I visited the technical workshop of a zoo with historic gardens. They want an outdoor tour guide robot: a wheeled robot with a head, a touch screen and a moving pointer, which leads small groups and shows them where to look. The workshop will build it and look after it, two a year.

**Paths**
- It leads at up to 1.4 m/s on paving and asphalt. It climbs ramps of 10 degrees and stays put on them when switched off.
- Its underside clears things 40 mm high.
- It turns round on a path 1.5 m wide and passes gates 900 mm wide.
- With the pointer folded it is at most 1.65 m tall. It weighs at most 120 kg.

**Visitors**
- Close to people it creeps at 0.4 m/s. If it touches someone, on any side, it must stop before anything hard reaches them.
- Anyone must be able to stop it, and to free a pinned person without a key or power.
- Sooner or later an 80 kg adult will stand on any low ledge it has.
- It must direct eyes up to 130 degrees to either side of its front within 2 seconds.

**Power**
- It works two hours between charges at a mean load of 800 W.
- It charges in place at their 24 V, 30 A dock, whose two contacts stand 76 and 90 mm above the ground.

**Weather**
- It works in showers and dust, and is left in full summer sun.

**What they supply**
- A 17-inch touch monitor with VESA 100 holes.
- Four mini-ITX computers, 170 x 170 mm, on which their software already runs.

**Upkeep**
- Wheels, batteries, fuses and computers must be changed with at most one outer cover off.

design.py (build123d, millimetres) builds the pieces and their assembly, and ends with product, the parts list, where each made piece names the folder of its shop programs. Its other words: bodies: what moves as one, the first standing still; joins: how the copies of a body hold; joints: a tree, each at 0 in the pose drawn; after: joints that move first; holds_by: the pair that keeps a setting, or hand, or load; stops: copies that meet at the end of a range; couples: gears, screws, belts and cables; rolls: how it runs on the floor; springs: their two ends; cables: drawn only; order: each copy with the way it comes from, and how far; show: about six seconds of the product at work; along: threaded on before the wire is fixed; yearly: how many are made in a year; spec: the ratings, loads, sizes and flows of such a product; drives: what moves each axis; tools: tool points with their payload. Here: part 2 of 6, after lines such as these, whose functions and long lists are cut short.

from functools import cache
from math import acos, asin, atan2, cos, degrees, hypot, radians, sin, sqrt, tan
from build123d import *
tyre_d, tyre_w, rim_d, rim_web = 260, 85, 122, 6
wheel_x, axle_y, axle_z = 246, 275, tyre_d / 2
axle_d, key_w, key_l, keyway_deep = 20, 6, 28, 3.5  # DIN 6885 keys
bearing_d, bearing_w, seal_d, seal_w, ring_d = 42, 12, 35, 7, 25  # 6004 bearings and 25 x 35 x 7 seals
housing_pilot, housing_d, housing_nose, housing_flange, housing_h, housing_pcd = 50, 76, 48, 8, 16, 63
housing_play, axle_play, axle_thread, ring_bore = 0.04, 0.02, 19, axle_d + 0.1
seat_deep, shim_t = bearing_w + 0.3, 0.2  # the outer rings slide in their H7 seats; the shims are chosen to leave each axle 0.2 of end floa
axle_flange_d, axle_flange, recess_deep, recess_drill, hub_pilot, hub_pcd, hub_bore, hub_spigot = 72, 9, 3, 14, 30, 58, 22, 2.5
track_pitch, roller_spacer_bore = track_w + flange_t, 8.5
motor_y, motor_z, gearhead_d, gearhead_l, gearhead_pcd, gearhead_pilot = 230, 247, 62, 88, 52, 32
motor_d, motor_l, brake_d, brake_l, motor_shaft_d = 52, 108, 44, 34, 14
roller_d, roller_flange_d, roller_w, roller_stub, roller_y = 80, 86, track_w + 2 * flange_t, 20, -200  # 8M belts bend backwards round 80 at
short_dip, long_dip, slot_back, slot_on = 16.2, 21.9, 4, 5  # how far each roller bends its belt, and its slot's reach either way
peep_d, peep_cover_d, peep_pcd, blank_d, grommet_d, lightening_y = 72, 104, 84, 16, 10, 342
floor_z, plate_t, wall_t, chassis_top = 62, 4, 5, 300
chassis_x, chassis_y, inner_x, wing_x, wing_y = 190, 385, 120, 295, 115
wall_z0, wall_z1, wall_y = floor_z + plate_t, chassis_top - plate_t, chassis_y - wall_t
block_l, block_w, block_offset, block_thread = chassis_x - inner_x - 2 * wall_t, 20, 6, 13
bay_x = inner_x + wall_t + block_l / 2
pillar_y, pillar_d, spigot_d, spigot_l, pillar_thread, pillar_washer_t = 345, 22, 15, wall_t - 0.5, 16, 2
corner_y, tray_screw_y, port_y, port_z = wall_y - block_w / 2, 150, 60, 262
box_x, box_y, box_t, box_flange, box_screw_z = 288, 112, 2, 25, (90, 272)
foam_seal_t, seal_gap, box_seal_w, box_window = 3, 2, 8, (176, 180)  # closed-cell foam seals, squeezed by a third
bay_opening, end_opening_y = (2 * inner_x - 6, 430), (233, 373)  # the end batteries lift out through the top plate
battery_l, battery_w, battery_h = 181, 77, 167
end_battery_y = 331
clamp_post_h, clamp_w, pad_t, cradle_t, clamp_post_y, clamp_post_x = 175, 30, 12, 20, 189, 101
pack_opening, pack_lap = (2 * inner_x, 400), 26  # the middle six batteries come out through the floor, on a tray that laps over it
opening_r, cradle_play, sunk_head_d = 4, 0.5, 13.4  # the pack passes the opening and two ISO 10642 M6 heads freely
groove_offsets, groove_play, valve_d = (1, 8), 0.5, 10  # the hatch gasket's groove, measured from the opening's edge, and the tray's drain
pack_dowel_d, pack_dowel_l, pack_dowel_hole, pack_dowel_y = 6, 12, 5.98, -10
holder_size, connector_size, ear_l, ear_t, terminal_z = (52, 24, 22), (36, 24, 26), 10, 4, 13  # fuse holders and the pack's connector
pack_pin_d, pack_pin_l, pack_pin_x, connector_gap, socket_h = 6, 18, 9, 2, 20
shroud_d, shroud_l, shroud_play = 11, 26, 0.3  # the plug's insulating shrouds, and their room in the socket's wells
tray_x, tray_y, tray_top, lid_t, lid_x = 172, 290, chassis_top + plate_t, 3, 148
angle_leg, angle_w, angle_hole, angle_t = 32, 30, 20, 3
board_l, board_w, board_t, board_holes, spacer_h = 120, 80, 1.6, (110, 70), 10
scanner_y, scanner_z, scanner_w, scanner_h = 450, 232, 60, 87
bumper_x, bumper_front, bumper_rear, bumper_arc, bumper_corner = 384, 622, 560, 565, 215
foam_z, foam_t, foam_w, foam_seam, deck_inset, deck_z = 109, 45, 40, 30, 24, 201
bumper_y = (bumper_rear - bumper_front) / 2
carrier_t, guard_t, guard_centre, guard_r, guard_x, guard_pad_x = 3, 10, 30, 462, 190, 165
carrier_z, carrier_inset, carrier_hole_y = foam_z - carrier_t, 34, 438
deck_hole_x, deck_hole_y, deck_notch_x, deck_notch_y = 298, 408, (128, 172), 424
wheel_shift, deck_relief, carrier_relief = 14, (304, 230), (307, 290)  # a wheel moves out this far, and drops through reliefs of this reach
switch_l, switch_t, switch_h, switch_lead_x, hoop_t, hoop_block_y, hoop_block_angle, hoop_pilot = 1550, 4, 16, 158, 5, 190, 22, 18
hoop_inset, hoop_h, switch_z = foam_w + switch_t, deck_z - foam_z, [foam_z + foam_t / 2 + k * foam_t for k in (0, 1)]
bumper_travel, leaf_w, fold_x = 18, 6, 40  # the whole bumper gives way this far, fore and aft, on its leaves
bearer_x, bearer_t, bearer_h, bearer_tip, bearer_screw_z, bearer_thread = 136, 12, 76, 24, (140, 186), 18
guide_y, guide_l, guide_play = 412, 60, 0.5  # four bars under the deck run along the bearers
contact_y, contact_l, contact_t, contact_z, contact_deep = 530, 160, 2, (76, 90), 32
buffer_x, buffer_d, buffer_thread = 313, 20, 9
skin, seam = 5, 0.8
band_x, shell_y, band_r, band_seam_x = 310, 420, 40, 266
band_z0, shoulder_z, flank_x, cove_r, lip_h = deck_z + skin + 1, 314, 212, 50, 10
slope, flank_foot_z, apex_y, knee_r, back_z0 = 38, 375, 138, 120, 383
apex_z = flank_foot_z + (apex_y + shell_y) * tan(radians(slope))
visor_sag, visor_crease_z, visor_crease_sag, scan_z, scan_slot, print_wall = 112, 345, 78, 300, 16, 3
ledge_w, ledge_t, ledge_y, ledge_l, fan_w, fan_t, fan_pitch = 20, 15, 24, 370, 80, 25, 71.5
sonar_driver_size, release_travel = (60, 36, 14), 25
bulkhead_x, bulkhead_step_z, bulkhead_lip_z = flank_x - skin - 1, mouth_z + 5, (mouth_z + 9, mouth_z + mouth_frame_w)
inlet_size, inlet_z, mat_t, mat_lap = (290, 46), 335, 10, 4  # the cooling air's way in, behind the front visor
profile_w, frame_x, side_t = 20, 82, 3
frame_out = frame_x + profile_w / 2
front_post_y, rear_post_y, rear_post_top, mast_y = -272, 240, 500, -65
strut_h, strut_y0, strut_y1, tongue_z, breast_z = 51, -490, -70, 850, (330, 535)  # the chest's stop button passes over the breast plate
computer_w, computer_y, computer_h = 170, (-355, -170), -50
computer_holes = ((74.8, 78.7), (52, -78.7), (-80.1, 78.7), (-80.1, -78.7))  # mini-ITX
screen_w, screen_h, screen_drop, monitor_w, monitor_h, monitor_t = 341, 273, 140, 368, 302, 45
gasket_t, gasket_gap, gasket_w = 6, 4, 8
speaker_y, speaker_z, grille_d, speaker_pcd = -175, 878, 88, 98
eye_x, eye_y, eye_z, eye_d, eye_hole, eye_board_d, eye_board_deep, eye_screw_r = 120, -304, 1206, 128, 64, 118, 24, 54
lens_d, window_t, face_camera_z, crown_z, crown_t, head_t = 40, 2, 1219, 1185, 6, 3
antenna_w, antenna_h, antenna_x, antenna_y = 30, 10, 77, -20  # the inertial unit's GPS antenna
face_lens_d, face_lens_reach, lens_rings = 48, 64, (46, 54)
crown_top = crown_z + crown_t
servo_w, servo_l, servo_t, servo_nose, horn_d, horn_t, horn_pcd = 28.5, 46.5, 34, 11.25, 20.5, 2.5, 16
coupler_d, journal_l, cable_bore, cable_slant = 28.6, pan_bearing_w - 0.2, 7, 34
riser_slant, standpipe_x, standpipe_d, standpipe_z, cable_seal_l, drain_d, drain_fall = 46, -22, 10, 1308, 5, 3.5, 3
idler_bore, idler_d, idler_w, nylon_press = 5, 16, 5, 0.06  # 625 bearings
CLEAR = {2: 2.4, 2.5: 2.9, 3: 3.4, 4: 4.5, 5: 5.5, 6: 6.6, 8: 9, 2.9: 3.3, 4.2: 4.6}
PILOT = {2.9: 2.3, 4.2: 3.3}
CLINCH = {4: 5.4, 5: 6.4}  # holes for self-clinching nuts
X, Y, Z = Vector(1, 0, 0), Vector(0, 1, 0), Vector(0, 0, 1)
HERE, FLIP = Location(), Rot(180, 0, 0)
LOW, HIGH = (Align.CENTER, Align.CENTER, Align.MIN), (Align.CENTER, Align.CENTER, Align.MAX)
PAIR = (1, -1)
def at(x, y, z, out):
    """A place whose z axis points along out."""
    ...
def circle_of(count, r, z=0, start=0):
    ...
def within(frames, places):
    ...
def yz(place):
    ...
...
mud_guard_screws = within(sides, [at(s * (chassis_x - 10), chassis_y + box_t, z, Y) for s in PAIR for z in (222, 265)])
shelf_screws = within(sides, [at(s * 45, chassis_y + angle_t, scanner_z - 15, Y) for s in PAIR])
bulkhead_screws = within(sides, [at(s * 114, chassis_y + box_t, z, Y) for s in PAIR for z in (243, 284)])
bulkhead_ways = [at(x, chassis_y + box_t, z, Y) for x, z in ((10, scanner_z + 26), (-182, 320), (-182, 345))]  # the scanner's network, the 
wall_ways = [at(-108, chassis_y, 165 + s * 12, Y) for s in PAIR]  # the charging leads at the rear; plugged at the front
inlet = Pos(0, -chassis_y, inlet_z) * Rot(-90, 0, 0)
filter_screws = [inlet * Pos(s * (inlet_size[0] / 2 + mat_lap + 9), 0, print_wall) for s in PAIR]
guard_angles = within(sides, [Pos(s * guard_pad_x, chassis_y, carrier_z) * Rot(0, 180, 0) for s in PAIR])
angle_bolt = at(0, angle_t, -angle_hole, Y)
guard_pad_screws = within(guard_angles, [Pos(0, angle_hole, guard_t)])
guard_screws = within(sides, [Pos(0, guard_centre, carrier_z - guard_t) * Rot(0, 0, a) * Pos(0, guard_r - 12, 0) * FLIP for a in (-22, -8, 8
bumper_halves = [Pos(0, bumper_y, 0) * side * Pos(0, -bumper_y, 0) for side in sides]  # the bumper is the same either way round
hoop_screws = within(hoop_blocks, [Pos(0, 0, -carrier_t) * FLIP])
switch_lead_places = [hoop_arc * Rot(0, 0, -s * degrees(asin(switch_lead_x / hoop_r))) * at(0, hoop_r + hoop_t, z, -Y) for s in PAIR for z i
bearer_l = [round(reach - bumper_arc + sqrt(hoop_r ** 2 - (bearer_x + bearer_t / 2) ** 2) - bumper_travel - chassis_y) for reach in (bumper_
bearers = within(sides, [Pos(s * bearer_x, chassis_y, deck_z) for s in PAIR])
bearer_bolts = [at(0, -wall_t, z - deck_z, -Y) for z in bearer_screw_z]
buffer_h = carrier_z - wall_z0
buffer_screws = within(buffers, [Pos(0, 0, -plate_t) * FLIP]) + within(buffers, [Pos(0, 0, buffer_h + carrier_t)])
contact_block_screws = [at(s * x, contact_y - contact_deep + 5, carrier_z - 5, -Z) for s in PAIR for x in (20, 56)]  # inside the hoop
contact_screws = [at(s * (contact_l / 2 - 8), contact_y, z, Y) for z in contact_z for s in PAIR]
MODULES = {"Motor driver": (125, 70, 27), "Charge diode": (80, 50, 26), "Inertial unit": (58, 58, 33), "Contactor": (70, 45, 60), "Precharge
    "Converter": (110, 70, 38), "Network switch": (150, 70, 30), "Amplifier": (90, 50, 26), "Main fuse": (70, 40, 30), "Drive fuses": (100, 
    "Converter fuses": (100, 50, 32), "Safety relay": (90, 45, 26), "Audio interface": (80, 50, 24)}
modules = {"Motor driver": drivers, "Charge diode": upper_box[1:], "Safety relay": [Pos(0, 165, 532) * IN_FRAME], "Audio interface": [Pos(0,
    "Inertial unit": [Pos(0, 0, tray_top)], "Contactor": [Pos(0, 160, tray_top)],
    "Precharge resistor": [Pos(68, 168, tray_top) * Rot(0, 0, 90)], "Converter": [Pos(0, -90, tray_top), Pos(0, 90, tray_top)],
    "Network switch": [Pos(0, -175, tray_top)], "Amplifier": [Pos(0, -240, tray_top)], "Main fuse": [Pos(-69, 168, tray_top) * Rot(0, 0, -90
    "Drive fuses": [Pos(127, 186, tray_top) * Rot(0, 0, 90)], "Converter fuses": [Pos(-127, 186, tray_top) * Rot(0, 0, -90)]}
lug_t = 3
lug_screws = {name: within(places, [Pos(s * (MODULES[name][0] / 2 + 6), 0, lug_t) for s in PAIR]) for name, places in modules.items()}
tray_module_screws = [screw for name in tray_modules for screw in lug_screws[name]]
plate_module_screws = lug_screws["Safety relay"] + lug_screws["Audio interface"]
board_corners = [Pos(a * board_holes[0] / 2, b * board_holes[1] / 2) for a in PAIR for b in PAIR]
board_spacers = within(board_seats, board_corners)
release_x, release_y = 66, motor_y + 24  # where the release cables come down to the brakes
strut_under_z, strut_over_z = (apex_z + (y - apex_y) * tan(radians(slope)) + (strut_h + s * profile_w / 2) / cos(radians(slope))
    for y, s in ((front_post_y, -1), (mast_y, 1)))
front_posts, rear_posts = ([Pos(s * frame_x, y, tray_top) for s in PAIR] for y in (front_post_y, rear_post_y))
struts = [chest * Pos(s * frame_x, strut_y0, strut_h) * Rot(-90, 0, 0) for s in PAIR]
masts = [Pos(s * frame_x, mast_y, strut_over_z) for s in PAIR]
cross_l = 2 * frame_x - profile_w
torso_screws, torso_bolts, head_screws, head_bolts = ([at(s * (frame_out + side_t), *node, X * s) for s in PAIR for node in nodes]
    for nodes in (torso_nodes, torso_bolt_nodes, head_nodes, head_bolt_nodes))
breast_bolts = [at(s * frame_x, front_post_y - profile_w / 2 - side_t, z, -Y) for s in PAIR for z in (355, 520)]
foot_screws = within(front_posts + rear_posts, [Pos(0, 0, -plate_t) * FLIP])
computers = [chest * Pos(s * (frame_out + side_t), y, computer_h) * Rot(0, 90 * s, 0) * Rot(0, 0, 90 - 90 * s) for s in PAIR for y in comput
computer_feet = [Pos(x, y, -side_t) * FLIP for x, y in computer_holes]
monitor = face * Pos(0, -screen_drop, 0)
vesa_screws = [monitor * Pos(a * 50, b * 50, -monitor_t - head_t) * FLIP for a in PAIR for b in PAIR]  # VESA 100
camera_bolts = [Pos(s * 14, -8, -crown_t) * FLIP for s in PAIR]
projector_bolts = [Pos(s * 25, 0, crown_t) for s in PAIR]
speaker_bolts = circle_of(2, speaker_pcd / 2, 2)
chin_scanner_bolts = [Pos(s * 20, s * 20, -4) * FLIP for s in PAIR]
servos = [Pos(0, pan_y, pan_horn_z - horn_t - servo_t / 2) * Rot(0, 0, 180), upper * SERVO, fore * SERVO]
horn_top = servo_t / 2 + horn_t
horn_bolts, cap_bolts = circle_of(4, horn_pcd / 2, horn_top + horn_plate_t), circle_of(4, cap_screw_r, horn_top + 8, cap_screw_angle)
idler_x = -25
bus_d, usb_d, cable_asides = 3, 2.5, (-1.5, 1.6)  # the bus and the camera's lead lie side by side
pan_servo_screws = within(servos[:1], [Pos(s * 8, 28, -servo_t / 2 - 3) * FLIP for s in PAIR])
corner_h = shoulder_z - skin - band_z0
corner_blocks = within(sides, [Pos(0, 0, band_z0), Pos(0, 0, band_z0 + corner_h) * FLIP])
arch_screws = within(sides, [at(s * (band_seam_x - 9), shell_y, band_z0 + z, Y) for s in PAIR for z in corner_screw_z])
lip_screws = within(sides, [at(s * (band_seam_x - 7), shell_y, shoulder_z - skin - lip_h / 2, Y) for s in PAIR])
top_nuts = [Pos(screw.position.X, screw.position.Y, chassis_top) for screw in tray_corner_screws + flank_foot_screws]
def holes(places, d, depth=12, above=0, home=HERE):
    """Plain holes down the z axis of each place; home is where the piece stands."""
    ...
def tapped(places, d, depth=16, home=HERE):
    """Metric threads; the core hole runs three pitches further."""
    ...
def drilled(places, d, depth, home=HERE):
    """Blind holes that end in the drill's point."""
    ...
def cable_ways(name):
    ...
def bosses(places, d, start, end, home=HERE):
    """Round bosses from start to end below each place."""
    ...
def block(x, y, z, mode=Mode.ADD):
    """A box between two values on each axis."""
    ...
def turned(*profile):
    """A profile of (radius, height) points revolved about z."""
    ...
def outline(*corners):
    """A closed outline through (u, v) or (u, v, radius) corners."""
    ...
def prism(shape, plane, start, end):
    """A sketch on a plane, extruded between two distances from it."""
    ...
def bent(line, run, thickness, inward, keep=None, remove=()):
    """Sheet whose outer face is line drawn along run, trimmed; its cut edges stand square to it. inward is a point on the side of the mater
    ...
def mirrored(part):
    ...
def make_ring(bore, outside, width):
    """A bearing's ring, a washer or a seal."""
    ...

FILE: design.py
@cache
def make_buffer_plate():
    """The tapped steel plate that is bonded into a buffer's upper end."""
    foot = buffer_h - buffer_thread
    with BuildPart() as plate:
        add(turned((3, foot), (5, foot), (5, buffer_h - 2), (buffer_d / 2, buffer_h - 2), (buffer_d / 2, buffer_h), (3, buffer_h)))
    return plate.part


@cache
def make_gearhead():
    with BuildPart() as gearhead:
        Cylinder(gearhead_d / 2, gearhead_l, align=HIGH)
        Cylinder(gearhead_pilot / 2, 3, align=LOW)
        holes([Pos(0, 0, 3)], 18.1, 20)
        holes(motor_bolts, 5, 17)
    return gearhead.part


@cache
def make_gearhead_shaft():
    end = motor_pulley_z + motor_pulley_w - 0.5
    with BuildPart() as shaft:
        add(turned((0, -16), (9, -16), (9, motor_pulley_z), (motor_shaft_d / 2, motor_pulley_z), (motor_shaft_d / 2, end), (0, end)))
        block((5, motor_shaft_d / 2 + 2), (-2.5, 2.5), (motor_pulley_z + 2, end - 2))
        holes([Pos(0, 0, end)], 5, 13)
    return shaft.part


@cache
def make_drive_motor():
    """The motor, with its brake and encoder on the tail."""
    tail = -gearhead_l - motor_l
    with BuildPart() as motor:
        add(turned((0, -gearhead_l), (motor_d / 2, -gearhead_l), (motor_d / 2, tail), (brake_d / 2, tail), (brake_d / 2, tail - 20), (18, tail - 20),
            (18, tail - brake_l), (0, tail - brake_l)))
        block((-motor_d / 2 - 8, 0), (-10, 10), (tail + 2, tail + 30))  # the terminal box, on top
        block((-24, -10), (10, release_y - motor_y + 6), (tail - 18, 6 - inner_x - release_x))  # the hand release, with its cable's seat
    return motor.part


battery_poles = [Pos(s * (battery_l / 2 - 13), battery_w / 2 - 11, battery_h - 8) for s in PAIR]


@cache
def make_battery():
    with BuildPart() as battery:
        Box(battery_l, battery_w, battery_h, align=LOW)
        with Locations([pole * Pos(0, 0, -6) for pole in battery_poles]):
            Box(26, 22, 14, align=LOW, mode=Mode.SUBTRACT)
            Cylinder(7, 6, align=LOW)
    return battery.part


def eared(size):
    """A moulded body with an ear for an M4 screw at each end."""
    with BuildPart() as body:
        Box(*size, align=LOW)
        fillet(body.edges().filter_by(Axis.Z), 2)
        Box(size[0] + 2 * ear_l, 14, ear_t, align=LOW)
        with GridLocations(size[0] + ear_l, 0, 2, 1):
            Hole(CLEAR[4] / 2)
    return body.part


@cache
def make_fuse_holder():
    return eared(holder_size)


def make_pack_plug():
    """It stands on the pack's clamp. Each live sleeve lies 4 deep in an insulating shroud, which finds its well in the socket as the pack is lifted in."""
    r, bore, top = shroud_d / 2, pack_pin_d / 2, connector_size[2] + shroud_l
    with BuildPart() as plug:
        add(eared(connector_size))
        with GridLocations(2 * pack_pin_x, 0, 2, 1):
            add(turned((0, 0), (r, 0), (r, top - 3), (r - 1.5, top), (bore, top), (bore, top - pack_pin_l), (0, top - pack_pin_l)))
    return plug.part


def make_pack_socket():
    """It hangs through the tray. The end string keeps its pins live, so each stands 8 back in a floating well of its own, too narrow for a finger."""
    length, width, high = connector_size
    r, well, mouth = pack_pin_d / 2, shroud_d / 2 + shroud_play, clamp_z + plate_t + high + connector_gap - tray_top
    root, tip = mouth + shroud_l, mouth + shroud_l - pack_pin_l
    with BuildPart() as body:
        add(eared((length, width, socket_h)))
        with BuildSketch():
            RectangleRounded(length, width, 2)
        extrude(amount=mouth)
        with GridLocations(2 * pack_pin_x, 0, 2, 1):
            add(turned((0, mouth), (well + 1, mouth), (well, mouth + 1), (well, root), (r, root), (r, tip + 2), (r - 1, tip), (0, tip)), mode=Mode.SUBTRACT)
    return body.part


@cache
def make_module(name):
    length, width, height = MODULES[name]
    with BuildPart() as module:
        Box(length, width, height, align=LOW)
        fillet(module.edges().filter_by(Axis.Z), 3)
        Box(length + 24, width - 20, lug_t, align=LOW)
        block((10 - length / 2, length / 2 - 10), (width / 2 - 12, width / 2), (height - 10, height), Mode.SUBTRACT)  # its row of sockets
        with GridLocations(8, 0, int(length // 8) - 2, 1), Locations((0, -6, height)):
            Box(3, width - 24, 3, mode=Mode.SUBTRACT)
        holes(lug_screws[name][:2], CLEAR[4], home=modules[name][0])
    return module.part


@cache
def make_scanner():
    with BuildPart() as scanner:
        Box(scanner_w, scanner_w, 42, align=LOW)
        chamfer(scanner.edges().filter_by(Axis.Z), 4)
        add(turned((0, 42), (27, 42), (27, 52), (25, 54), (25, 80), (27, 80), (26, scanner_h), (0, scanner_h)))
        holes(scanner_bolts, 3, 10)
    return scanner.part


def make_chin_scanner():
    with BuildPart() as scanner:
        Box(50, 50, 42, align=LOW)
        add(turned((0, 42), (21, 42), (20, 70), (0, 70)))
        holes(chin_scanner_bolts, 3, 12)
    return scanner.part


@cache
def make_bumper_switch():
    """A self-adhesive contact strip, as it lies round one end of the hoop."""
    spare = bumper_outline(foam_w + switch_t / 2).wire().length / 2 - switch_l
    with BuildPart() as strip:
        with BuildSketch():
            add(bumper_outline(foam_w))
            add(bumper_outline(hoop_inset), mode=Mode.SUBTRACT)
            split(bisect_by=Plane.XZ.offset(-bumper_y - spare / 2), keep=Keep.BOTTOM)
        extrude(amount=switch_h / 2, both=True)
    return strip.part


@cache
def make_computer():
    w, top = computer_w / 2, 10 + board_t
    with BuildPart() as computer:
        block((-w, w), (-w, w), (10, top))
        bosses(computer_feet, 7, side_t, side_t + 10)
        holes(computer_feet, 3, side_t + 8)
        for x in (-66, -58):
            block((x - 2, x + 2), (-66, 66), (top, top + 30))  # memory
        block((58, w), (-70, -6), (top, top + 30))  # sockets
        block((62, w), (-3, 38), (top, top + 16))
        block((-30, 22), (-80, -70), (top, top + 13))  # supply plug
    return computer.part


def fan_wheel(r, z0, z1):
    holes([Pos(0, 0, z1)], 2 * r, z1 - z0)
    with Locations((0, 0, z0)):
        Cylinder(0.4 * r, z1 - z0, align=LOW)
    with Locations([blade * Rot(35, 0, 0) for blade in circle_of(7, 0.68 * r, (z0 + z1) / 2)]):
        Box(0.68 * r, 0.55 * r, 1.2)


@cache
def make_cooler():
    z = 10 + board_t
    with BuildPart() as cooler:
        add(turned((0, z), (30, z), (30, z + 6), (46, z + 8), (46, z + 26), (48, z + 26), (48, z + 50), (0, z + 50)))
        fan_wheel(44, z + 28, z + 50)
    return cooler.part


@cache
def make_fan():
    with BuildPart() as fan:
        Box(fan_w, fan_w, fan_t, align=HIGH)
        fillet(fan.edges().filter_by(Axis.Z), 3)
        fan_wheel(fan_w / 2 - 2, -fan_t, 0)
        holes(circle_of(4, fan_pitch / sqrt(2), 0, 45), CLEAR[4], fan_t)
    return fan.part


def make_monitor():
    with BuildPart() as screen:
        Box(screen_w, screen_h, skin + gasket_gap + 1, align=HIGH)
        block((-monitor_w / 2, monitor_w / 2), (-monitor_h / 2, monitor_h / 2), (-monitor_t, -skin - gasket_gap))
        holes(vesa_screws, 4, 13, home=monitor)
    return screen.part


def camera(front, high, d, reach):
    """It stands on the crown plate; its C-mount lens looks along -y."""
    with BuildPart() as body:
        block((-22, 22), (-front, 25), (0, high))
        with Locations(at(0, -front, high / 2, -Y)):
            add(turned((0, 0), (12.7, 0), (12.7, 4), (d / 2, 4), (d / 2, reach - front), (d / 2 - 3, reach - front), (d / 4, reach - front - 4), (0, reach - front - 2)))
        holes(camera_bolts, 3, crown_t + 6)
    return body.part


@cache
def make_eye_camera():
    return camera(45, 2 * (eye_z - crown_top), lens_d, 126)


def make_face_camera():
    """Its lens has a focus ring and an iris ring, each with a lock screw underneath."""
    axis_z = face_camera_z - crown_top
    with BuildPart() as unit:
        add(camera(15, 2 * axis_z, face_lens_d, face_lens_reach))
        for reach in lens_rings:
            add(at(0, 2.5 - reach, axis_z, -Y) * make_ring(face_lens_d - 8, face_lens_d + 2, 5), mode=Mode.SUBTRACT)
            bosses([at(0, -reach, axis_z - face_lens_d / 2 - 1, -Z)], 4, 0, 6)
    return unit.part


def make_projector():
    with BuildPart() as unit:
        Box(110, 100, 40, align=HIGH)
        fillet(unit.edges().filter_by(Axis.Z), 8)
        bosses([at(0, 59, -24, Y)], 26, 0, 10)
        holes(projector_bolts, 4, 14)
    return unit.part


def make_antenna():
    """The crown plate is its ground plane, and it sees the sky through the plastic hood."""
    with BuildPart() as patch:
        Box(antenna_w, antenna_w, antenna_h, align=LOW)
        fillet(patch.edges().filter_by(Axis.Z), 4)
    return patch.part


@cache
def make_speaker():
    with BuildPart() as speaker:
        with BuildSketch():
            Circle(grille_d / 2)
            SlotCenterToCenter(speaker_pcd, 12)
        extrude(amount=2)
        add(turned((0, 2), (39, 2), (20, 20), (24, 20), (24, 36), (0, 36)))
        add(turned((0, 0), (36, 0), (12, 14), (0, 10)), mode=Mode.SUBTRACT)
        holes(speaker_bolts, CLEAR[2.9])
    return speaker.part


panel_stem = [(0, -45), (10, -45), (10, -20), (11, -20), (11, 0)]


def make_stop_button():
    with BuildPart() as button:
        add(turned(*panel_stem, (15, 0), (15, 8), (9, 8), (9, 14), (20, 16), (20, 23), (14, 28), (0, 29)))
    return button.part


def make_reset_button():
    with BuildPart() as button:
        add(turned(*panel_stem, (15, 0), (14.5, 7), (9, 7), (9, 9), (0, 9)))
    return button.part


def make_brake_release():
    with BuildPart() as body:
        add(turned(*panel_stem, (15, 0), (15, 5), (4.05, 5), (4.05, -8), (6.1, -8), (6.1, -13 - release_travel), (0, -13 - release_travel)))
    return body.part


def make_release_handle():
    """Anyone can work it, without a key. Pulled out, it lifts both brakes and opens both stop loops; let go, it springs back and the brakes fall in."""
    foot = -13 - release_travel
    with BuildPart() as handle:
        add(turned((0, foot), (6, foot), (6, foot + 5), (4, foot + 5), (4, 24), (0, 24)))
        with Locations((0, 0, 28)):
            Cylinder(6, 50, rotation=(0, 90, 0))
    return handle.part


@cache
def make_sonar_driver():
    with BuildPart() as driver:
        Box(*sonar_driver_size, align=LOW)
        fillet(driver.edges().filter_by(Axis.Z), 3)
    return driver.part


def make_main_switch():
    with BuildPart() as switch:
        add(turned(*panel_stem, (22, 0), (20, 10), (0, 10)))
        block((-4, 4), (-18, 18), (10, 24))
    return switch.part


@cache
def make_capsule(d, length):
    """A sonar, a microphone or the pointer's camera."""
    with BuildPart() as capsule:
        add(turned((0, 0), (d / 2, 0), (d / 2, length), (0.4 * d, length), (0.35 * d, length - 0.6), (0, length - 0.6)))
    return capsule.part


def make_cable_seal():
    with BuildPart() as seal:
        Cylinder(cable_bore / 2 + 0.4, cable_seal_l, align=HIGH)
        for aside, d in zip(cable_asides, (bus_d, usb_d)):
            holes([Pos(0, aside, 0)], d - 0.4)
    return seal.part


@cache
def make_servo():
    with BuildPart() as servo:
        add(servo_case())
        add(turned((0, idler_x), (idler_bore / 2, idler_x), (idler_bore / 2, idler_x + idler_w), (4, idler_x + idler_w), (4, 0), (0, 0)))
        holes([Pos(0, 0, servo_t / 2)], horn_d + 0.1, 3.1)
        holes(pan_servo_screws, 2.5, 9, home=servos[0])
    return servo.part


@cache
def make_servo_horn():
    with BuildPart() as horn:
        add(turned((0, horn_top), (horn_d / 2, horn_top), (horn_d / 2, horn_top - 5.6), (0, horn_top - 5.6)))
        holes(horn_bolts, 2, 10)
    return horn.part


# Chassis


def winged_plate(z):
    """The outline of the floor and of the top plate."""
    quarter = [(chassis_x, chassis_y, 4), (chassis_x, wing_y + 45, 40), (chassis_x + 35, wing_y, 30), (wing_x, wing_y, 5)]
    right = quarter + [(x, -y, r) for x, y, r in reversed(quarter)]
    return prism(outline(*right, *[(-x, y, r) for x, y, r in reversed(right)]), Plane.XY, z, z + plate_t)


def make_floor():
    with BuildPart() as floor:
        add(winged_plate(floor_z))
        with BuildSketch(Plane.XY.offset(floor_z)):  # an ear for each of the bumper's buffers
            SlotCenterToCenter(2 * buffer_x, 2 * buffer_d)
        extrude(amount=plate_t)
        with BuildSketch(Plane.XY.offset(floor_z)):
            RectangleRounded(*pack_opening, opening_r)
        extrude(amount=plate_t, mode=Mode.SUBTRACT)
        holes(floor_screws + buffer_screws[:2], CLEAR[6])
        holes(post_screws[4:], CLEAR[5])
        holes(pack_screws, CLINCH[5])
        holes([pack_dowel], pack_dowel_hole, 0, plate_t)
    return floor.part


def make_top_plate():
    with BuildPart() as top:
        add(winged_plate(wall_z1))
        with BuildSketch(Plane.XY.offset(wall_z1)):
            RectangleRounded(*bay_opening, 10)
            with Locations(sides):
                with Locations((0, sum(end_opening_y) / 2)):
                    RectangleRounded(bay_opening[0], end_opening_y[1] - end_opening_y[0], 10)
        extrude(amount=plate_t, mode=Mode.SUBTRACT)
        cable_ways("Riser strip")
        holes(top_screws + tray_screws, CLEAR[6])
        holes(lug_screws["Drive fuses"] + lug_screws["Converter fuses"], CLEAR[6])  # room for the tips of these screws
        holes(top_nuts, CLINCH[5])
        tapped(lid_screws, 4)
    return top.part


def side_wall(x):
    """What the inner and the outer wall share: their outline, cable ports, and the bores for bearing housings and pillars."""
    with BuildPart() as wall:
        with BuildSketch(Plane.YZ.offset(x)):
            with Locations((0, (wall_z0 + wall_z1) / 2)):
                Rectangle(2 * wall_y, wall_z1 - wall_z0)
            with Locations([(s * axle_y, axle_z) for s in PAIR]):
                Circle(housing_pilot / 2, mode=Mode.SUBTRACT)
            with Locations([yz(pillar) for pillar in pillars[:2]]):
                Circle(spigot_d / 2, mode=Mode.SUBTRACT)
        extrude(amount=wall_t)
        cable_ways("Port strip")
    return wall.part


@cache
def make_inner_wall():
    with BuildPart() as wall:
        add(side_wall(inner_x))
        with BuildSketch(Plane.YZ.offset(inner_x)):
            with Locations(motor_axis):
                Circle(gearhead_pilot / 2 + 0.2)
            for roller, away in ((short_roller, off_belt), (long_roller, Y)):
                with Locations(roller + away * (slot_back - slot_on) / 2):
                    SlotCenterToCenter(slot_back + slot_on, CLEAR[8], rotation=degrees(atan2(away.Y, away.X)))
            with Locations((-motor_y, motor_z), (-lightening_y, motor_z), (lightening_y, motor_z)):
                Circle(22)
            with GridLocations(120, 0, 3, 1), Locations((0, 155)):
                RectangleRounded(90, 100, 20)
        extrude(amount=wall_t, mode=Mode.SUBTRACT)
        holes(inner_wall_screws[:6], CLEAR[6])
        with Locations(sunk_wall_screws[0]):
            CounterSinkHole(CLEAR[6] / 2, sunk_head_d / 2, wall_t, counter_sink_angle=90)
        holes(inner_housing_screws[:6] + within(motors[:1], motor_bolts), CLEAR[5])
    return wall.part


@cache
def make_outer_wall():
    with BuildPart() as wall:
        add(side_wall(chassis_x - wall_t))
        holes(peeps[:1], peep_d)
        holes(blanks[:2], blank_d)
        holes(outer_wall_screws[:6] + middle_block_screws[:1], CLEAR[6])
        holes(outer_housing_screws[:6], CLEAR[5])
        tapped(box_screws[:4] + lug_screws["Motor driver"][:2] + within(sides[1:], lug_screws["Charge diode"]) + within(peeps[:1], peep_bolts), 4)
        tapped(board_spacers[:4], 3)
    return wall.part


@cache
def make_pulley_window():
    """It keeps fingers and the tyre's spray out of the belts; its flat stays 1 under the top plate."""
    r = peep_cover_d / 2
    with BuildPart() as window:
        Cylinder(r, lid_t, align=LOW)
        block((-r, motor_z + 1 - wall_z1), (-r, r), (0, lid_t), Mode.SUBTRACT)
        holes(peep_bolts, CLEAR[4])
    return window.part


@cache
def make_end_wall():
    with BuildPart() as wall:
        with BuildSketch(Plane.XZ.offset(-chassis_y)):
            with Locations((0, (wall_z0 + wall_z1) / 2)):
                Rectangle(2 * chassis_x, wall_z1 - wall_z0)
            with Locations((0, 262)):
                RectangleRounded(200, 44, 15, mode=Mode.SUBTRACT)
        extrude(amount=wall_t)
        holes(wall_ways, blank_d)
        holes(end_screws[:4] + within(bearers[:2], bearer_bolts), CLEAR[6])
        tapped(within(guard_angles[:2], [angle_bolt]) + shelf_screws[:2], 5)
        tapped(mud_guard_screws[:4] + bulkhead_screws[:4], 4)
    return wall.part


@cache
def make_mud_guard():
    """It shuts the end of a wheel well, above the deck, against the tyre's spray."""
    x0, x1, top = chassis_x - 16, deck_hole_x - 1, shoulder_z - skin - 1.5
    with BuildPart() as guard:
        with BuildSketch(Plane.XZ):
            add(outline((x0, band_z0 + 1, 3), (x1, band_z0 + 1, 3), (x1, top, 3), (flank_x + cove_r, top), (flank_x + cove_r, top + 35),
                (x0 + 26, top + 35, 3), (x0 + 26, chassis_top), (x0, chassis_top, 3)))
            with Locations((flank_x + cove_r, shoulder_z + cove_r)):
                Circle(shoulder_z + cove_r - top, mode=Mode.SUBTRACT)
        extrude(amount=box_t / 2, both=True)
        holes(mud_guard_screws[:2], CLEAR[4], home=mud_guards[0])
    return guard.part


def bulkhead():
    """It shuts the computers' room off from the road: it covers the end wall's opening, and steps out to seal against the mouth frame."""
    y, t, lip, step, top = chassis_y, box_t, shell_y - skin - plate_t - gasket_gap, bulkhead_step_z, bulkhead_lip_z[1]
    right = [(130, scanner_z + 2, 4), (130, wall_z1 - 3), (chassis_x - 16.5, wall_z1 - 3), (chassis_x - 16.5, chassis_top + 0.5), (chassis_x + 9.5, chassis_top + 0.5),
        (chassis_x + 9.5, shoulder_z + 29), (bulkhead_x, shoulder_z + 29), (bulkhead_x, top)]
    with BuildPart() as wall:
        with BuildSketch(Plane.YZ):
            add(outline((y, scanner_z), (y + t, scanner_z), (y + t, step, t), (lip, step, 2 * t), (lip, top), (lip - t, top), (lip - t, step + t, t), (y, step + t, 2 * t)))
        extrude(amount=bulkhead_x, both=True)
        add(prism(outline(*right, *[(-u, *rest) for u, *rest in reversed(right)]), Plane.XZ, -shell_y, 0), mode=Mode.INTERSECT)
        holes(bulkhead_screws[:4], CLEAR[4])
        holes(bulkhead_ways, grommet_d)
    return wall.part


def make_rear_bulkhead():
    return bulkhead()


def make_front_bulkhead():
    with BuildPart() as wall:
        add(bulkhead())
        with BuildSketch(Plane(sides[1] * inlet)):
            with GridLocations(inlet_size[0] / 3 + 1, 0, 3, 1):
                RectangleRounded(inlet_size[0] / 3 - 2, inlet_size[1], 4)
        extrude(amount=-box_t, mode=Mode.SUBTRACT)
        holes(filter_screws, CLINCH[4], home=sides[1])
    return wall.part


@cache
def make_bulkhead_seal():
    """The mouth frame squeezes it by a third."""
    y = shell_y - skin - plate_t - gasket_gap
    with BuildPart() as seal:
        block((skin - flank_x, flank_x - skin), (y, y + gasket_t), bulkhead_lip_z)
    return seal.part


def make_filter_frame():
    """It holds the mat over the inlet; with the chest cover off, two screws free it for washing."""
    length, width = (size + 2 * mat_lap for size in inlet_size)
    with BuildPart() as frame:
        Box(length + 2 * print_wall, width + 2 * print_wall, mat_t + print_wall, align=LOW)
        Box(length + 32, 16, print_wall, align=LOW)
        Box(length, width, mat_t, align=LOW, mode=Mode.SUBTRACT)
        with BuildSketch():
            with GridLocations(inlet_size[0] / 6 + 0.5, 0, 6, 1):
                RectangleRounded(inlet_size[0] / 6 - 2.5, inlet_size[1], 3)
        extrude(amount=mat_t + print_wall, mode=Mode.SUBTRACT)
        holes(filter_screws, CLEAR[4], home=inlet)
    return frame.part


@cache
def make_wall_block():
    with BuildPart() as bar:
        Box(block_l, block_w, block_w)
        tapped([at(s * block_l / 2, 0, 0, X * s) for s in PAIR], 6, block_thread)
        tapped([Pos(block_offset, 0, block_w / 2), at(-block_offset, block_w / 2, 0, Y)], 6, block_w + 1)
    return bar.part


@cache
def make_wall_pillar():
    """Its spigots line an axle's two bearing seats up, and its shoulders set the walls' distance."""
    r, shoulder, end = (spigot_d - axle_play) / 2, block_l / 2, block_l / 2 + spigot_l
    top = [(pillar_d / 2, shoulder), (r, shoulder), (r, end - 0.5), (r - 0.5, end), (0, end)]
    with BuildPart() as pillar:
        add(turned(*top, *[(u, -v) for u, v in reversed(top)]))
        tapped([way * Pos(0, 0, end) for way in (HERE, FLIP)], 6, pillar_thread)
    return pillar.part


@cache
def make_side_box():
    x0, x1, y, t = chassis_x, box_x, box_y, box_t
    outer = [(x0, y + box_flange), (x0 + t, y + box_flange), (x0 + t, y, t), (x1, y, 2 * t)]
    inner = [(x1 - t, y - t, t), (x0, y - t, 2 * t)]
    corners = outer + [(u, -v, *r) for u, v, *r in reversed(outer)] + [(u, -v, r) for u, v, r in reversed(inner)] + inner
    with BuildPart() as box:
        add(prism(outline(*corners), Plane.XY, wall_z0 + seal_gap, wall_z1 - seal_gap))
        with BuildSketch(Plane.YZ.offset(x1)):
            with Locations((0, box_z)):
                RectangleRounded(*box_window, 8)
        extrude(amount=-t, mode=Mode.SUBTRACT)
        holes(box_screws[:4], CLEAR[4], t)
        holes(cover_screws[:8], CLINCH[4], 8)
    return box.part


@cache
def make_box_seal():
    """It shuts a side box against the floor or the top plate."""
    with BuildPart() as seal:
        with BuildSketch():
            for s, mode in ((1, Mode.ADD), (-1, Mode.SUBTRACT)):
                grow = (s * box_seal_w - box_t) / 2
                RectangleRounded(2 * (box_x + grow), 2 * (box_y + grow), max(1, 2 * box_t + grow), mode=mode)
            split(bisect_by=Plane.YZ.offset(chassis_x))
        extrude(amount=foam_seal_t)
    return seal.part


def cover_outline(x):
    with BuildSketch(Plane.YZ.offset(x)) as shape:
        with Locations((0, box_z)):
            RectangleRounded(box_window[0] + 36, box_window[1] + 40, 4)
    return shape.sketch


@cache
def make_box_cover():
    with BuildPart() as cover:
        extrude(cover_outline(cover_x), amount=box_t, dir=X)
        holes(cover_screws[:8], CLEAR[4])
    return cover.part


@cache
def make_box_gasket():
    with BuildPart() as gasket:
        extrude(cover_outline(cover_x), amount=foam_seal_t, dir=-X)
        with BuildSketch(Plane.YZ.offset(cover_x)):
            with Locations((0, box_z)):
                RectangleRounded(*box_window, 8)
        extrude(amount=-foam_seal_t, mode=Mode.SUBTRACT)
        holes(cover_screws[:8], CLEAR[4])
    return gasket.part


@cache
def make_bay_lid():
    with BuildPart() as lid:
        add(prism(outline((-lid_x, tray_y + 1, 4), (lid_x, tray_y + 1, 4), (lid_x, chassis_y, 4), (-lid_x, chassis_y, 4)), Plane.XY, chassis_top, chassis_top + lid_t))
        holes(lid_screws[:2], CLEAR[4])
    return lid.part


@cache
def make_angle():
    leg, t = angle_leg, angle_t
    with BuildPart() as angle:
        with BuildSketch(Plane.YZ):
            add(outline((0, -leg), (0, 0, 2 * t), (leg, 0), (leg, -t), (t, -t, t), (t, -leg)))
        extrude(amount=angle_w / 2, both=True)
        holes([angle_bolt], CLEAR[5])
        holes([Pos(0, angle_hole, 0)], CLINCH[5])
    return angle.part


@cache
def make_scanner_shelf():
    y, t, reach = chassis_y, angle_t, scanner_y + scanner_w / 2 + 2
    with BuildPart() as shelf:
        with BuildSketch(Plane.YZ):
            add(outline((y, scanner_z - 24), (y, scanner_z, 2 * t), (reach, scanner_z), (reach, scanner_z - t), (y + t, scanner_z - t, t), (y + t, scanner_z - 24)))
        extrude(amount=56, both=True)
        fillet(shelf.edges().filter_by(Axis.Z).group_by(Axis.Y)[-1], 20)
        holes(shelf_screws[:2], CLEAR[5])
        holes(within(scanners[:1], scanner_bolts), CLEAR[3])
    return shelf.part


def hatch_band(inside, outside):
    """A band round the floor's opening, between two distances from its edge."""
    with BuildSketch(Plane.XY.offset(floor_z - seal_gap)) as band:
        for grow, mode in ((outside, Mode.ADD), (inside, Mode.SUBTRACT)):
            RectangleRounded(*[size + 2 * grow for size in pack_opening], opening_r + grow, mode=mode)
    return band.sketch


def make_battery_tray():
    """The hatch in the floor. With the robot on stands it is let down on a jack, with six batteries, their fuse and their plug."""
    with BuildPart() as hatch:
        with BuildSketch(Plane.XY.offset(floor_z)):
            RectangleRounded(*[size + 2 * pack_lap for size in pack_opening], 12)
        extrude(amount=-plate_t)
        extrude(hatch_band(*groove_offsets), amount=seal_gap, dir=Z, mode=Mode.SUBTRACT)
        holes(pack_screws + post_screws[:4], CLEAR[5])
        holes(floor_screws[2::4], 12, 0, plate_t)
        holes([pack_dowel], CLEAR[pack_dowel_d], 0, pack_dowel_l)
        holes([drain_valve], valve_d)
    return hatch.part


def make_hatch_gasket():
    """It lies in the tray's groove, inside the screws; the floor squeezes it by a third as the tray comes home."""
    with BuildPart() as gasket:
        extrude(hatch_band(groove_offsets[0] + groove_play, groove_offsets[1] - groove_play), amount=foam_seal_t, dir=Z)
    return gasket.part


def make_battery_cradle():
    """Firm foam: its window grips the batteries and gives by their tolerance. Its rim clears the floor's opening, and a gap in it leads to the drain."""
    with BuildPart() as cradle:
        with BuildSketch(Plane.XY.offset(floor_z)):
            RectangleRounded(*[size - 2 * cradle_play for size in pack_opening], opening_r)
            Rectangle(3 * battery_w, 2 * battery_l, mode=Mode.SUBTRACT)
            Rectangle(2 * valve_d, pack_opening[1], align=LOW[1:], mode=Mode.SUBTRACT)
        extrude(amount=cradle_t)
        holes(clamp_posts[:4], 11, 0, cradle_t)
    return cradle.part


@cache
def make_end_cradle():
    with BuildPart() as cradle:
        with BuildSketch(Plane.XY.offset(wall_z0)):
            with Locations((0, end_battery_y)):
                RectangleRounded(2 * inner_x - 8, 2 * (wall_y - end_battery_y) - 1, 4)
                Rectangle(battery_l, battery_w, mode=Mode.SUBTRACT)
        extrude(amount=cradle_t)
        holes(clamp_posts[4:6], 11, 0, cradle_t)
    return cradle.part

def make_battery_clamp():
    with BuildPart() as clamp:
        with BuildSketch(Plane.XY.offset(clamp_z)):
            RectangleRounded(2 * battery_w + clamp_w, 2 * clamp_post_y + 13, 5)
            with GridLocations(battery_w, 0, 2, 1):
                RectangleRounded(battery_w - clamp_w, 2 * clamp_post_y - 13, 5, mode=Mode.SUBTRACT)
        extrude(amount=plate_t)
        holes(clamp_screws[:4], CLEAR[5])
        tapped(pack_ear_screws, 4)
    return clamp.part


@cache
def make_battery_strap():
    with BuildPart() as strap:
        with BuildSketch(Plane.XY.offset(strap_z)):
            with Locations((0, end_battery_y)):
                RectangleRounded(2 * clamp_post_x + 18, clamp_w, 5)
        extrude(amount=plate_t)
        holes(clamp_screws[4:6], CLEAR[5])
        tapped(string_fuse_screws, 4)
    return strap.part


@cache
def make_battery_pad():
    """The clamp squeezes it by a third."""
    with BuildPart() as pad:
        with BuildSketch():
            RectangleRounded(battery_l - 30, clamp_w - 2, 3)
        extrude(amount=-pad_t)
    return pad.part


@cache
def make_board():
    """The outline of the power, safety and light boards."""
    with BuildPart() as board:
        with BuildSketch():
            RectangleRounded(board_l, board_w, 3)
            with Locations(board_corners):
                Circle(1.6, mode=Mode.SUBTRACT)
        extrude(amount=board_t)
    return board.part


make_power_board = make_safety_board = make_light_board = make_board


# Wheel drives; z is the axis

housing_profile = [(bearing_d / 2 + 0.5, -wall_t), (housing_pilot / 2 - 0.5, -wall_t), ((housing_pilot - housing_play) / 2, 0.5 - wall_t),
    ((housing_pilot - housing_play) / 2, 0), (housing_d / 2, 0), (housing_d / 2, housing_flange), (housing_nose / 2, housing_flange), (housing_nose / 2, housing_h),
    (seal_d / 2 + 0.5, housing_h), (seal_d / 2, housing_h - 0.5), (seal_d / 2, seat_deep - wall_t), (bearing_d / 2, seat_deep - wall_t), (bearing_d / 2, 0.5 - wall_t)]
axle_z0, hub_nose = inner_ring_x + 0.5, rim_web + 1  # the axle ends short of its inner bearing, so that its screw clamps the stack


@cache
def make_bearing_housing():
    with BuildPart() as housing:
        add(turned(*housing_profile))
        tapped(housing_bolts, 5, housing_h)
    return housing.part


@cache
def make_axle():
    """It ends in a flange close to the wall, so that a wheel and its hub come off it downward, inside the bumper."""
    r, land, flange, recess = axle_d / 2, ring_d / 2, axle_flange_d / 2, hub_pilot / 2
    with BuildPart() as axle:
        add(turned((0, axle_z0), (r - 1, axle_z0), (r, axle_z0 + 1), (r, seal_land_x), (land - 0.5, seal_land_x), (land, seal_land_x + 1), (land, flange_x), (flange, flange_x),
            (flange, hub_x), (recess + 0.5, hub_x), (recess, hub_x - 0.5), (recess, hub_x - recess_deep), (0, hub_x - recess_deep)))
        drilled([Pos(0, 0, hub_x)], recess_drill, recess_deep)
        with BuildSketch(Plane.YZ.offset(r - keyway_deep)):
            with Locations((0, bay_x)):
                SlotOverall(key_l, key_w, rotation=90)
        extrude(amount=key_w, mode=Mode.SUBTRACT)
        tapped([Pos(0, 0, axle_z0) * FLIP], 8, axle_thread)
        holes(within([Pos(0, 0, hub_x)], wheel_bolts), 6, axle_flange)  # tapped M6
    return axle.part


@cache
def make_spacer_ring():
    return make_ring(ring_bore, ring_d, spacer_l)


@cache
def make_roller_spacer():
    """It sets the long belt's roller out to the second track."""
    return make_ring(roller_spacer_bore, roller_stub, track_pitch)


@cache
def make_hub():
    """It centres the rim on the axle's flange, and leaves with the wheel."""
    bore, pilot, r, nose = hub_bore / 2, (hub_pilot - housing_play) / 2, axle_flange_d / 2, hub_l + hub_nose
    with BuildPart() as hub:
        add(turned((bore, -hub_spigot), (pilot - 0.5, -hub_spigot), (pilot, 0.5 - hub_spigot), (pilot, 0), (r, 0), (r, hub_l), (pilot, hub_l), (pilot, nose - 0.5),
            (pilot - 0.5, nose), (bore, nose)))
        holes(within([Pos(0, 0, hub_l)], wheel_bolts), CLEAR[6], hub_l)
    return hub.part


# Upper frame

slot_side = [(10, 10), (3.1, 10), (3.1, 8.2), (5.5, 8.2), (5.5, 6.6), (2.8, 3.9), (-2.8, 3.9), (-5.5, 6.6), (-5.5, 8.2), (-3.1, 8.2), (-3.1, 10)]
profile_outline = [point for a, b in ((1, 0), (0, 1), (-1, 0), (0, -1)) for point in [(a * u - b * v, b * u + a * v) for u, v in slot_side]]  # 20 x 20, slot 6
profile_bore = 4.2
front_post_l, rear_post_l, strut_l, mast_l = strut_under_z - tray_top, rear_post_top - tray_top, strut_y1 - strut_y0, crown_z - strut_over_z
left_frame_bolts = [bolt for bolt in torso_screws + torso_bolts + head_screws + head_bolts + breast_bolts if bolt.position.X > 0]


def profile_bar(length, home=None, start=0, end=0, threads=()):
    """Slotted profile along z, its ends cut at these slopes; threads are the ends that are tapped M5."""
    with BuildPart() as bar:
        with BuildSketch(Plane.XY.offset(-profile_w)):
            add(outline(*profile_outline))
            Circle(profile_bore / 2, mode=Mode.SUBTRACT)
        extrude(amount=length + 2 * profile_w)
        split(bisect_by=Plane(Rot(start, 0, 0)))
        split(bisect_by=Plane(Pos(0, 0, length) * Rot(end, 0, 0)), keep=Keep.BOTTOM)
        for z in threads:
            holes([at(0, 0, z, Z if z else -Z)], 5, 15)
        if home:
            holes(left_frame_bolts, CLEAR[5], 30, home=home)
    return bar.part


@cache
def make_front_post():
    return profile_bar(front_post_l, front_posts[0], end=slope, threads=[0])


@cache
def make_rear_post():
    return profile_bar(rear_post_l, rear_posts[0], threads=[0])


@cache
def make_strut():
    return profile_bar(strut_l, struts[0])


@cache
def make_mast():
    return profile_bar(mast_l, masts[0], start=slope, threads=[mast_l])


@cache
def make_cross_member():
    return profile_bar(cross_l, threads=[0, cross_l])


@cache
def make_side_plate():
    y0, y1, rise = front_post_y - profile_w / 2, rear_post_y + profile_w / 2, tan(radians(slope))
    peak_y, peak_z = yz(chest * Pos(0, strut_y1, strut_h + profile_w / 2))
    front, rear = mast_y - 35, mast_y + 13
    with BuildPart() as plate:
        with BuildSketch(Plane.YZ):
            add(outline((y0, tray_top), (y1, tray_top), (y1, peak_z - (y1 - peak_y) / rise), (peak_y, peak_z, 8),
                (rear, peak_z - (peak_y - rear) * rise, 6), (rear, tongue_z, 4), (mast_y - 13, tongue_z, 4),
                        (front, peak_z - (peak_y - front) * rise, 20), (y0, peak_z - (peak_y - y0) * rise)))
            with Locations([yz(computer) for computer in computers[:2]]):
                Circle(55, mode=Mode.SUBTRACT)
            add(outline((-125, 335, 15), (190, 335, 15), (190, 500, 15), (90, 500, 15), (-25, 415, 15), (-125, 415, 15)), mode=Mode.SUBTRACT)
        extrude(amount=side_t / 2, both=True)
        home = Pos(frame_out + side_t / 2, 0, 0)
        holes(torso_screws + torso_bolts, CLEAR[5], home=home)
        holes(within(computers[:2], [Pos(x, s * y, -side_t) * FLIP for x, y in computer_holes[:3] for s in PAIR]), CLEAR[3], home=home)  # for either side
        tapped(board_spacers[8:12], 3, home=home)
        tapped(plate_module_screws, 4, home=home)
    return plate.part


def make_breast_plate():
    y = front_post_y - profile_w / 2
    with BuildPart() as plate:
        block((-frame_out, frame_out), (y - side_t, y), breast_z)
        holes(breast_bolts, CLEAR[5])
    return plate.part


def make_tray():
    quarter = [(lid_x, tray_y, 6), (tray_x, tray_screw_y + 30, 10), (tray_x, wing_y + 5, 6), (inner_x + 2, wing_y + 5, 10)]
    right = quarter + [(x, -y, r) for x, y, r in reversed(quarter)]
    with BuildPart() as tray:
        with BuildSketch(Plane.XY.offset(chassis_top)):
            add(outline(*right, *[(-x, y, r) for x, y, r in reversed(right)]))
        extrude(amount=plate_t)
        with BuildSketch(Plane(pack_socket)):
            RectangleRounded(connector_size[0] + 0.6, connector_size[1] + 0.6, 2)
        extrude(amount=-plate_t, mode=Mode.SUBTRACT)
        cable_ways("Tray strip")
        cable_ways("Release strip")
        holes(tray_screws, CLEAR[6])
        holes(foot_screws + tray_corner_screws, CLEAR[5])
        tapped(tray_module_screws + socket_screws, 4)
        tapped(board_spacers[4:8], 3)
    return tray.part


# Bumper and deck

guide_side = [(ledge_w / 2, 0), (ledge_w / 2, 2 - ledge_t), (ledge_w / 2 - 2, -ledge_t)]  # the bevels lead it down past its bearer
guide_section = guide_side + [(-u, v) for u, v in reversed(guide_side)]


def bumper_outline(inset):
    x, r = bumper_x - inset, bumper_arc - inset
    sag = r - sqrt(r * r - x * x)
    front, rear = inset - bumper_front, bumper_rear - inset
    with BuildSketch() as shape:
        with BuildLine():
            ThreePointArc((-x, front + sag), (0, front), (x, front + sag))
            Line((x, front + sag), (x, rear - sag))
            ThreePointArc((x, rear - sag), (0, rear), (-x, rear - sag))
            Line((-x, rear - sag), (-x, front + sag))
        make_face()
        fillet(shape.vertices(), bumper_corner - inset)
    return shape.sketch


@cache
def make_bumper_foam():
    """Half of a layer. The hoop backs it all round, so that a push anywhere squeezes a contact strip."""
    with BuildPart() as foam:
        with BuildSketch():
            add(bumper_outline(0))
            add(bumper_outline(foam_w), mode=Mode.SUBTRACT)
            split(bisect_by=Plane(Pos(0, bumper_y, 0) * Rot(0, 0, foam_seam) * OUTWARD))
        extrude(amount=foam_t)
    return foam.part


@cache
def make_bumper_hoop():
    """The left half. Glued under the deck and screwed to the carrier, it makes one stiff box of the bumper."""
    with BuildPart() as hoop:
        with BuildSketch(Plane.XY.offset(foam_z)):
            add(bumper_outline(hoop_inset))
            add(bumper_outline(hoop_inset + hoop_t), mode=Mode.SUBTRACT)
            split(bisect_by=Plane.YZ.offset(seam / 2))
        extrude(amount=hoop_h)
        holes(within(bumper_halves, switch_lead_places), 8, 1, hoop_t + 1)
    return hoop.part


@cache
def make_hoop_block():
    with BuildPart() as bar:
        Box(ledge_w, ledge_t, hoop_h, align=LOW)
        drilled([FLIP], PILOT[4.2], hoop_pilot)
    return bar.part


@cache
def make_bumper_guide():
    """Solvent-welded under the deck, beside a bearer: the four of them keep the bumper from shifting sideways or turning."""
    with BuildPart() as bar:
        with BuildSketch(Plane.XZ):
            add(outline(*guide_section))
        extrude(amount=guide_l / 2, both=True)
    return bar.part


def bearer(length):
    """It carries a foot on the deck, its flank guides the bumper, and its tip stops the hoop."""
    with BuildPart() as arm:
        with BuildSketch(Plane.YZ):
            add(outline((0, 0), (length, 0, 3), (length, -bearer_tip, 3), (bearer_thread + 12, -bearer_h, 10), (0, -bearer_h)))
        extrude(amount=bearer_t / 2, both=True)
        tapped(within(bearer_bolts, [Pos(0, 0, -wall_t)]), 6, bearer_thread)
    return arm.part


@cache
def make_rear_bearer():
    return bearer(bearer_l[0])


@cache
def make_front_bearer():
    return bearer(bearer_l[1])


def make_bumper_carrier():
    with BuildPart() as carrier:
        with BuildSketch(Plane.XY.offset(carrier_z)):
            add(bumper_outline(carrier_inset))
            with BuildSketch(mode=Mode.SUBTRACT):
                RectangleRounded(2 * deck_hole_x + 4, 2 * carrier_hole_y, 40)
                with GridLocations(0, 2 * axle_y, 1, 2):
                    RectangleRounded(2 * carrier_relief[0], carrier_relief[1], 20)
                add(bumper_outline(hoop_inset + hoop_t), mode=Mode.INTERSECT)
            for side, length in zip(sides, bearer_l):  # it passes the bearers on its way down
                with Locations([side * Pos(s * bearer_x, chassis_y, 0) for s in PAIR]):
                    RectangleRounded(bearer_t + 4, 2 * length + 4, 3, mode=Mode.SUBTRACT)
            with Locations((0, 92 - bumper_front)):
                SlotOverall(120, 40, mode=Mode.SUBTRACT)
        extrude(amount=carrier_t)
        holes(guard_screws, CLINCH[5], guard_t + carrier_t)
        holes(buffer_screws[2:], CLEAR[6])
        holes(hoop_screws, CLEAR[4.2])
        tapped(contact_block_screws, 3)
    return carrier.part


def guard_segment(r, chord_y):
    half = sqrt(r * r - (chord_y - guard_centre) ** 2)
    with BuildSketch() as shape:
        with BuildLine():
            ThreePointArc((half, chord_y), (0, guard_centre + r), (-half, chord_y))
            Line((-half, chord_y), (half, chord_y))
        make_face()
    return shape.sketch


@cache
def make_bumper_spring():
    """A curved bar on two folded leaves, which centre the bumper and let it give way."""
    pad_y, leaf_y = chassis_y + angle_hole, carrier_hole_y + leaf_w / 2
    with BuildPart() as spring:
        with BuildSketch(Plane.XY.offset(carrier_z - guard_t)):
            add(guard_segment(guard_r, carrier_hole_y))
            Rectangle(2 * guard_x, 4 * guard_r, mode=Mode.INTERSECT)
            with BuildSketch(mode=Mode.SUBTRACT) as slit:
                add(guard_segment(guard_r - 24, carrier_hole_y + leaf_w))
                Rectangle(2 * (bearer_x - 16), 4 * guard_r, mode=Mode.INTERSECT)
                fillet(slit.vertices(), 3)
            with Locations((0, leaf_y)):
                Rectangle(2 * fold_x, 2 * leaf_w, mode=Mode.SUBTRACT)
            for s in PAIR:
                with Locations((s * guard_pad_x, pad_y)):
                    RectangleRounded(angle_w, 20, 3)
                with Locations((s * (fold_x + guard_pad_x) / 2, pad_y)):
                    Rectangle(guard_pad_x - fold_x, leaf_w)
                with BuildSketch():
                    with Locations((s * fold_x, (pad_y + leaf_y) / 2)):
                        Circle((leaf_y - pad_y + leaf_w) / 2)
                        Circle((leaf_y - pad_y - leaf_w) / 2, mode=Mode.SUBTRACT)
                    Rectangle(2 * fold_x, 4 * guard_r, mode=Mode.INTERSECT)
        extrude(amount=guard_t)
        holes(guard_screws[:4] + guard_pad_screws[:2], CLEAR[5])
    return spring.part


def make_deck():
    """The lid of the bumper: it slides with it, on the bearers and under the shell."""
    with BuildPart() as deck:
        with BuildSketch(Plane.XY.offset(deck_z)):
            add(bumper_outline(deck_inset))
            RectangleRounded(2 * deck_hole_x, 2 * deck_hole_y, 25, mode=Mode.SUBTRACT)
            with GridLocations(0, 2 * axle_y, 1, 2):
                RectangleRounded(2 * deck_relief[0], deck_relief[1], 20, mode=Mode.SUBTRACT)
            with GridLocations(sum(deck_notch_x), 0, 2, 1):
                RectangleRounded(deck_notch_x[1] - deck_notch_x[0], 2 * deck_notch_y, 2, mode=Mode.SUBTRACT)
        extrude(amount=skin)
    return deck.part


def make_contact_block():
    with BuildPart() as holder:
        block((-contact_l / 2 - 4, contact_l / 2 + 4), (contact_y - contact_deep, contact_y - contact_t), (contact_z[0] - 8, carrier_z))
        block((-contact_l / 2 + 18, contact_l / 2 - 18), (contact_y - contact_deep - 1, contact_y - 7), (contact_z[0] - 9, carrier_z - 5), Mode.SUBTRACT)
        holes(contact_block_screws, CLEAR[3])
        holes(hoop_screws[1:2], 10, 0, 10)
        holes(contact_screws, PILOT[2.9], 14)
        holes([at(s * 48, contact_y, z, Y) for s, z in zip(PAIR, contact_z)], 7, 10)
    return holder.part


@cache
def make_contact_strip():
    with BuildPart() as strip:
        with BuildSketch(Plane.XZ):
            RectangleRounded(contact_l, 10, 2)
            with GridLocations(contact_l - 16, 0, 2, 1):
                Circle(CLEAR[2.9] / 2, mode=Mode.SUBTRACT)
        extrude(amount=contact_t)
    return strip.part


# Shell

knee_z = apex_z - (shell_y - apex_y) / tan(radians(slope))


def band_line(z, ends):
    with BuildLine(Plane.XY.offset(z)) as line:
        FilletPolyline((band_seam_x, shell_y), (band_x, shell_y), *ends, radius=band_r)
    return line.line


def lip_room(s):
    """What a shoulder's lip takes out of the band: it tapers away round the corner."""
    top, y = band_z0 + corner_h, shell_y - band_r + 6
    corners = [(y, top + 1), (y, top - 1.5), (shell_y, top - lip_h), (shell_y + 1, top - lip_h), (shell_y + 1, top + 1)]
    return prism(outline(*[(s * u, v) for u, v in corners]), Plane.YZ, 0, band_x + 1)


@cache
def make_side_band():
    line = band_line(band_z0, [(band_x, -shell_y), (band_seam_x, -shell_y)])
    with BuildPart() as band:
        add(bent(line, (0, 0, corner_h), skin, (0, 0, band_z0), remove=[lip_room(s) for s in PAIR]))
    return band.part


@cache
def make_left_shoulder_lip():
    """The turned-down edge of a shoulder, on the left as one faces its arch."""
    r, x, z = cove_r + skin, flank_x - skin, shoulder_z - skin
    with BuildPart() as lip:
        add(bent(band_line(z - lip_h, [(band_x, 0)]), (0, 0, lip_h), skin, (0, 0, z), lip_room(1)))
        edge = outline((band_seam_x, z), (x, z, r), (x, flank_foot_z), (x - lip_h, flank_foot_z), (x - lip_h, z - lip_h, r + lip_h), (band_seam_x, z - lip_h))
        add(prism(edge, Plane.XZ, -shell_y, skin - shell_y))
        holes(lip_screws[:1], CLEAR[2.9])
    return lip.part


@cache
def make_right_shoulder_lip():
    return mirrored(make_left_shoulder_lip())


@cache
def make_corner_block():
    with BuildPart() as corner:
        with BuildSketch():
            RectangleRounded(2 * (band_x - skin), 2 * (shell_y - skin), band_r - skin)
            RectangleRounded(2 * (band_x - skin - 5), 2 * (shell_y - skin - 5), band_r - skin - 5, mode=Mode.SUBTRACT)
        extrude(amount=corner_h)
        block((band_seam_x - 17, band_x), (shell_y - band_r - 15, shell_y), (0, corner_h), Mode.INTERSECT)
        block((band_seam_x - 17, band_seam_x - 1), (shell_y - skin - 16, shell_y - skin), (0, corner_h))
        holes(arch_screws[:2], PILOT[4.2], 19, home=corner_blocks[0])
        holes(lip_screws[:1], PILOT[2.9], 15, home=corner_blocks[0])
        holes(lip_screws[3:], PILOT[2.9], 15, home=corner_blocks[1])  # it goes in either way up
    return corner.part
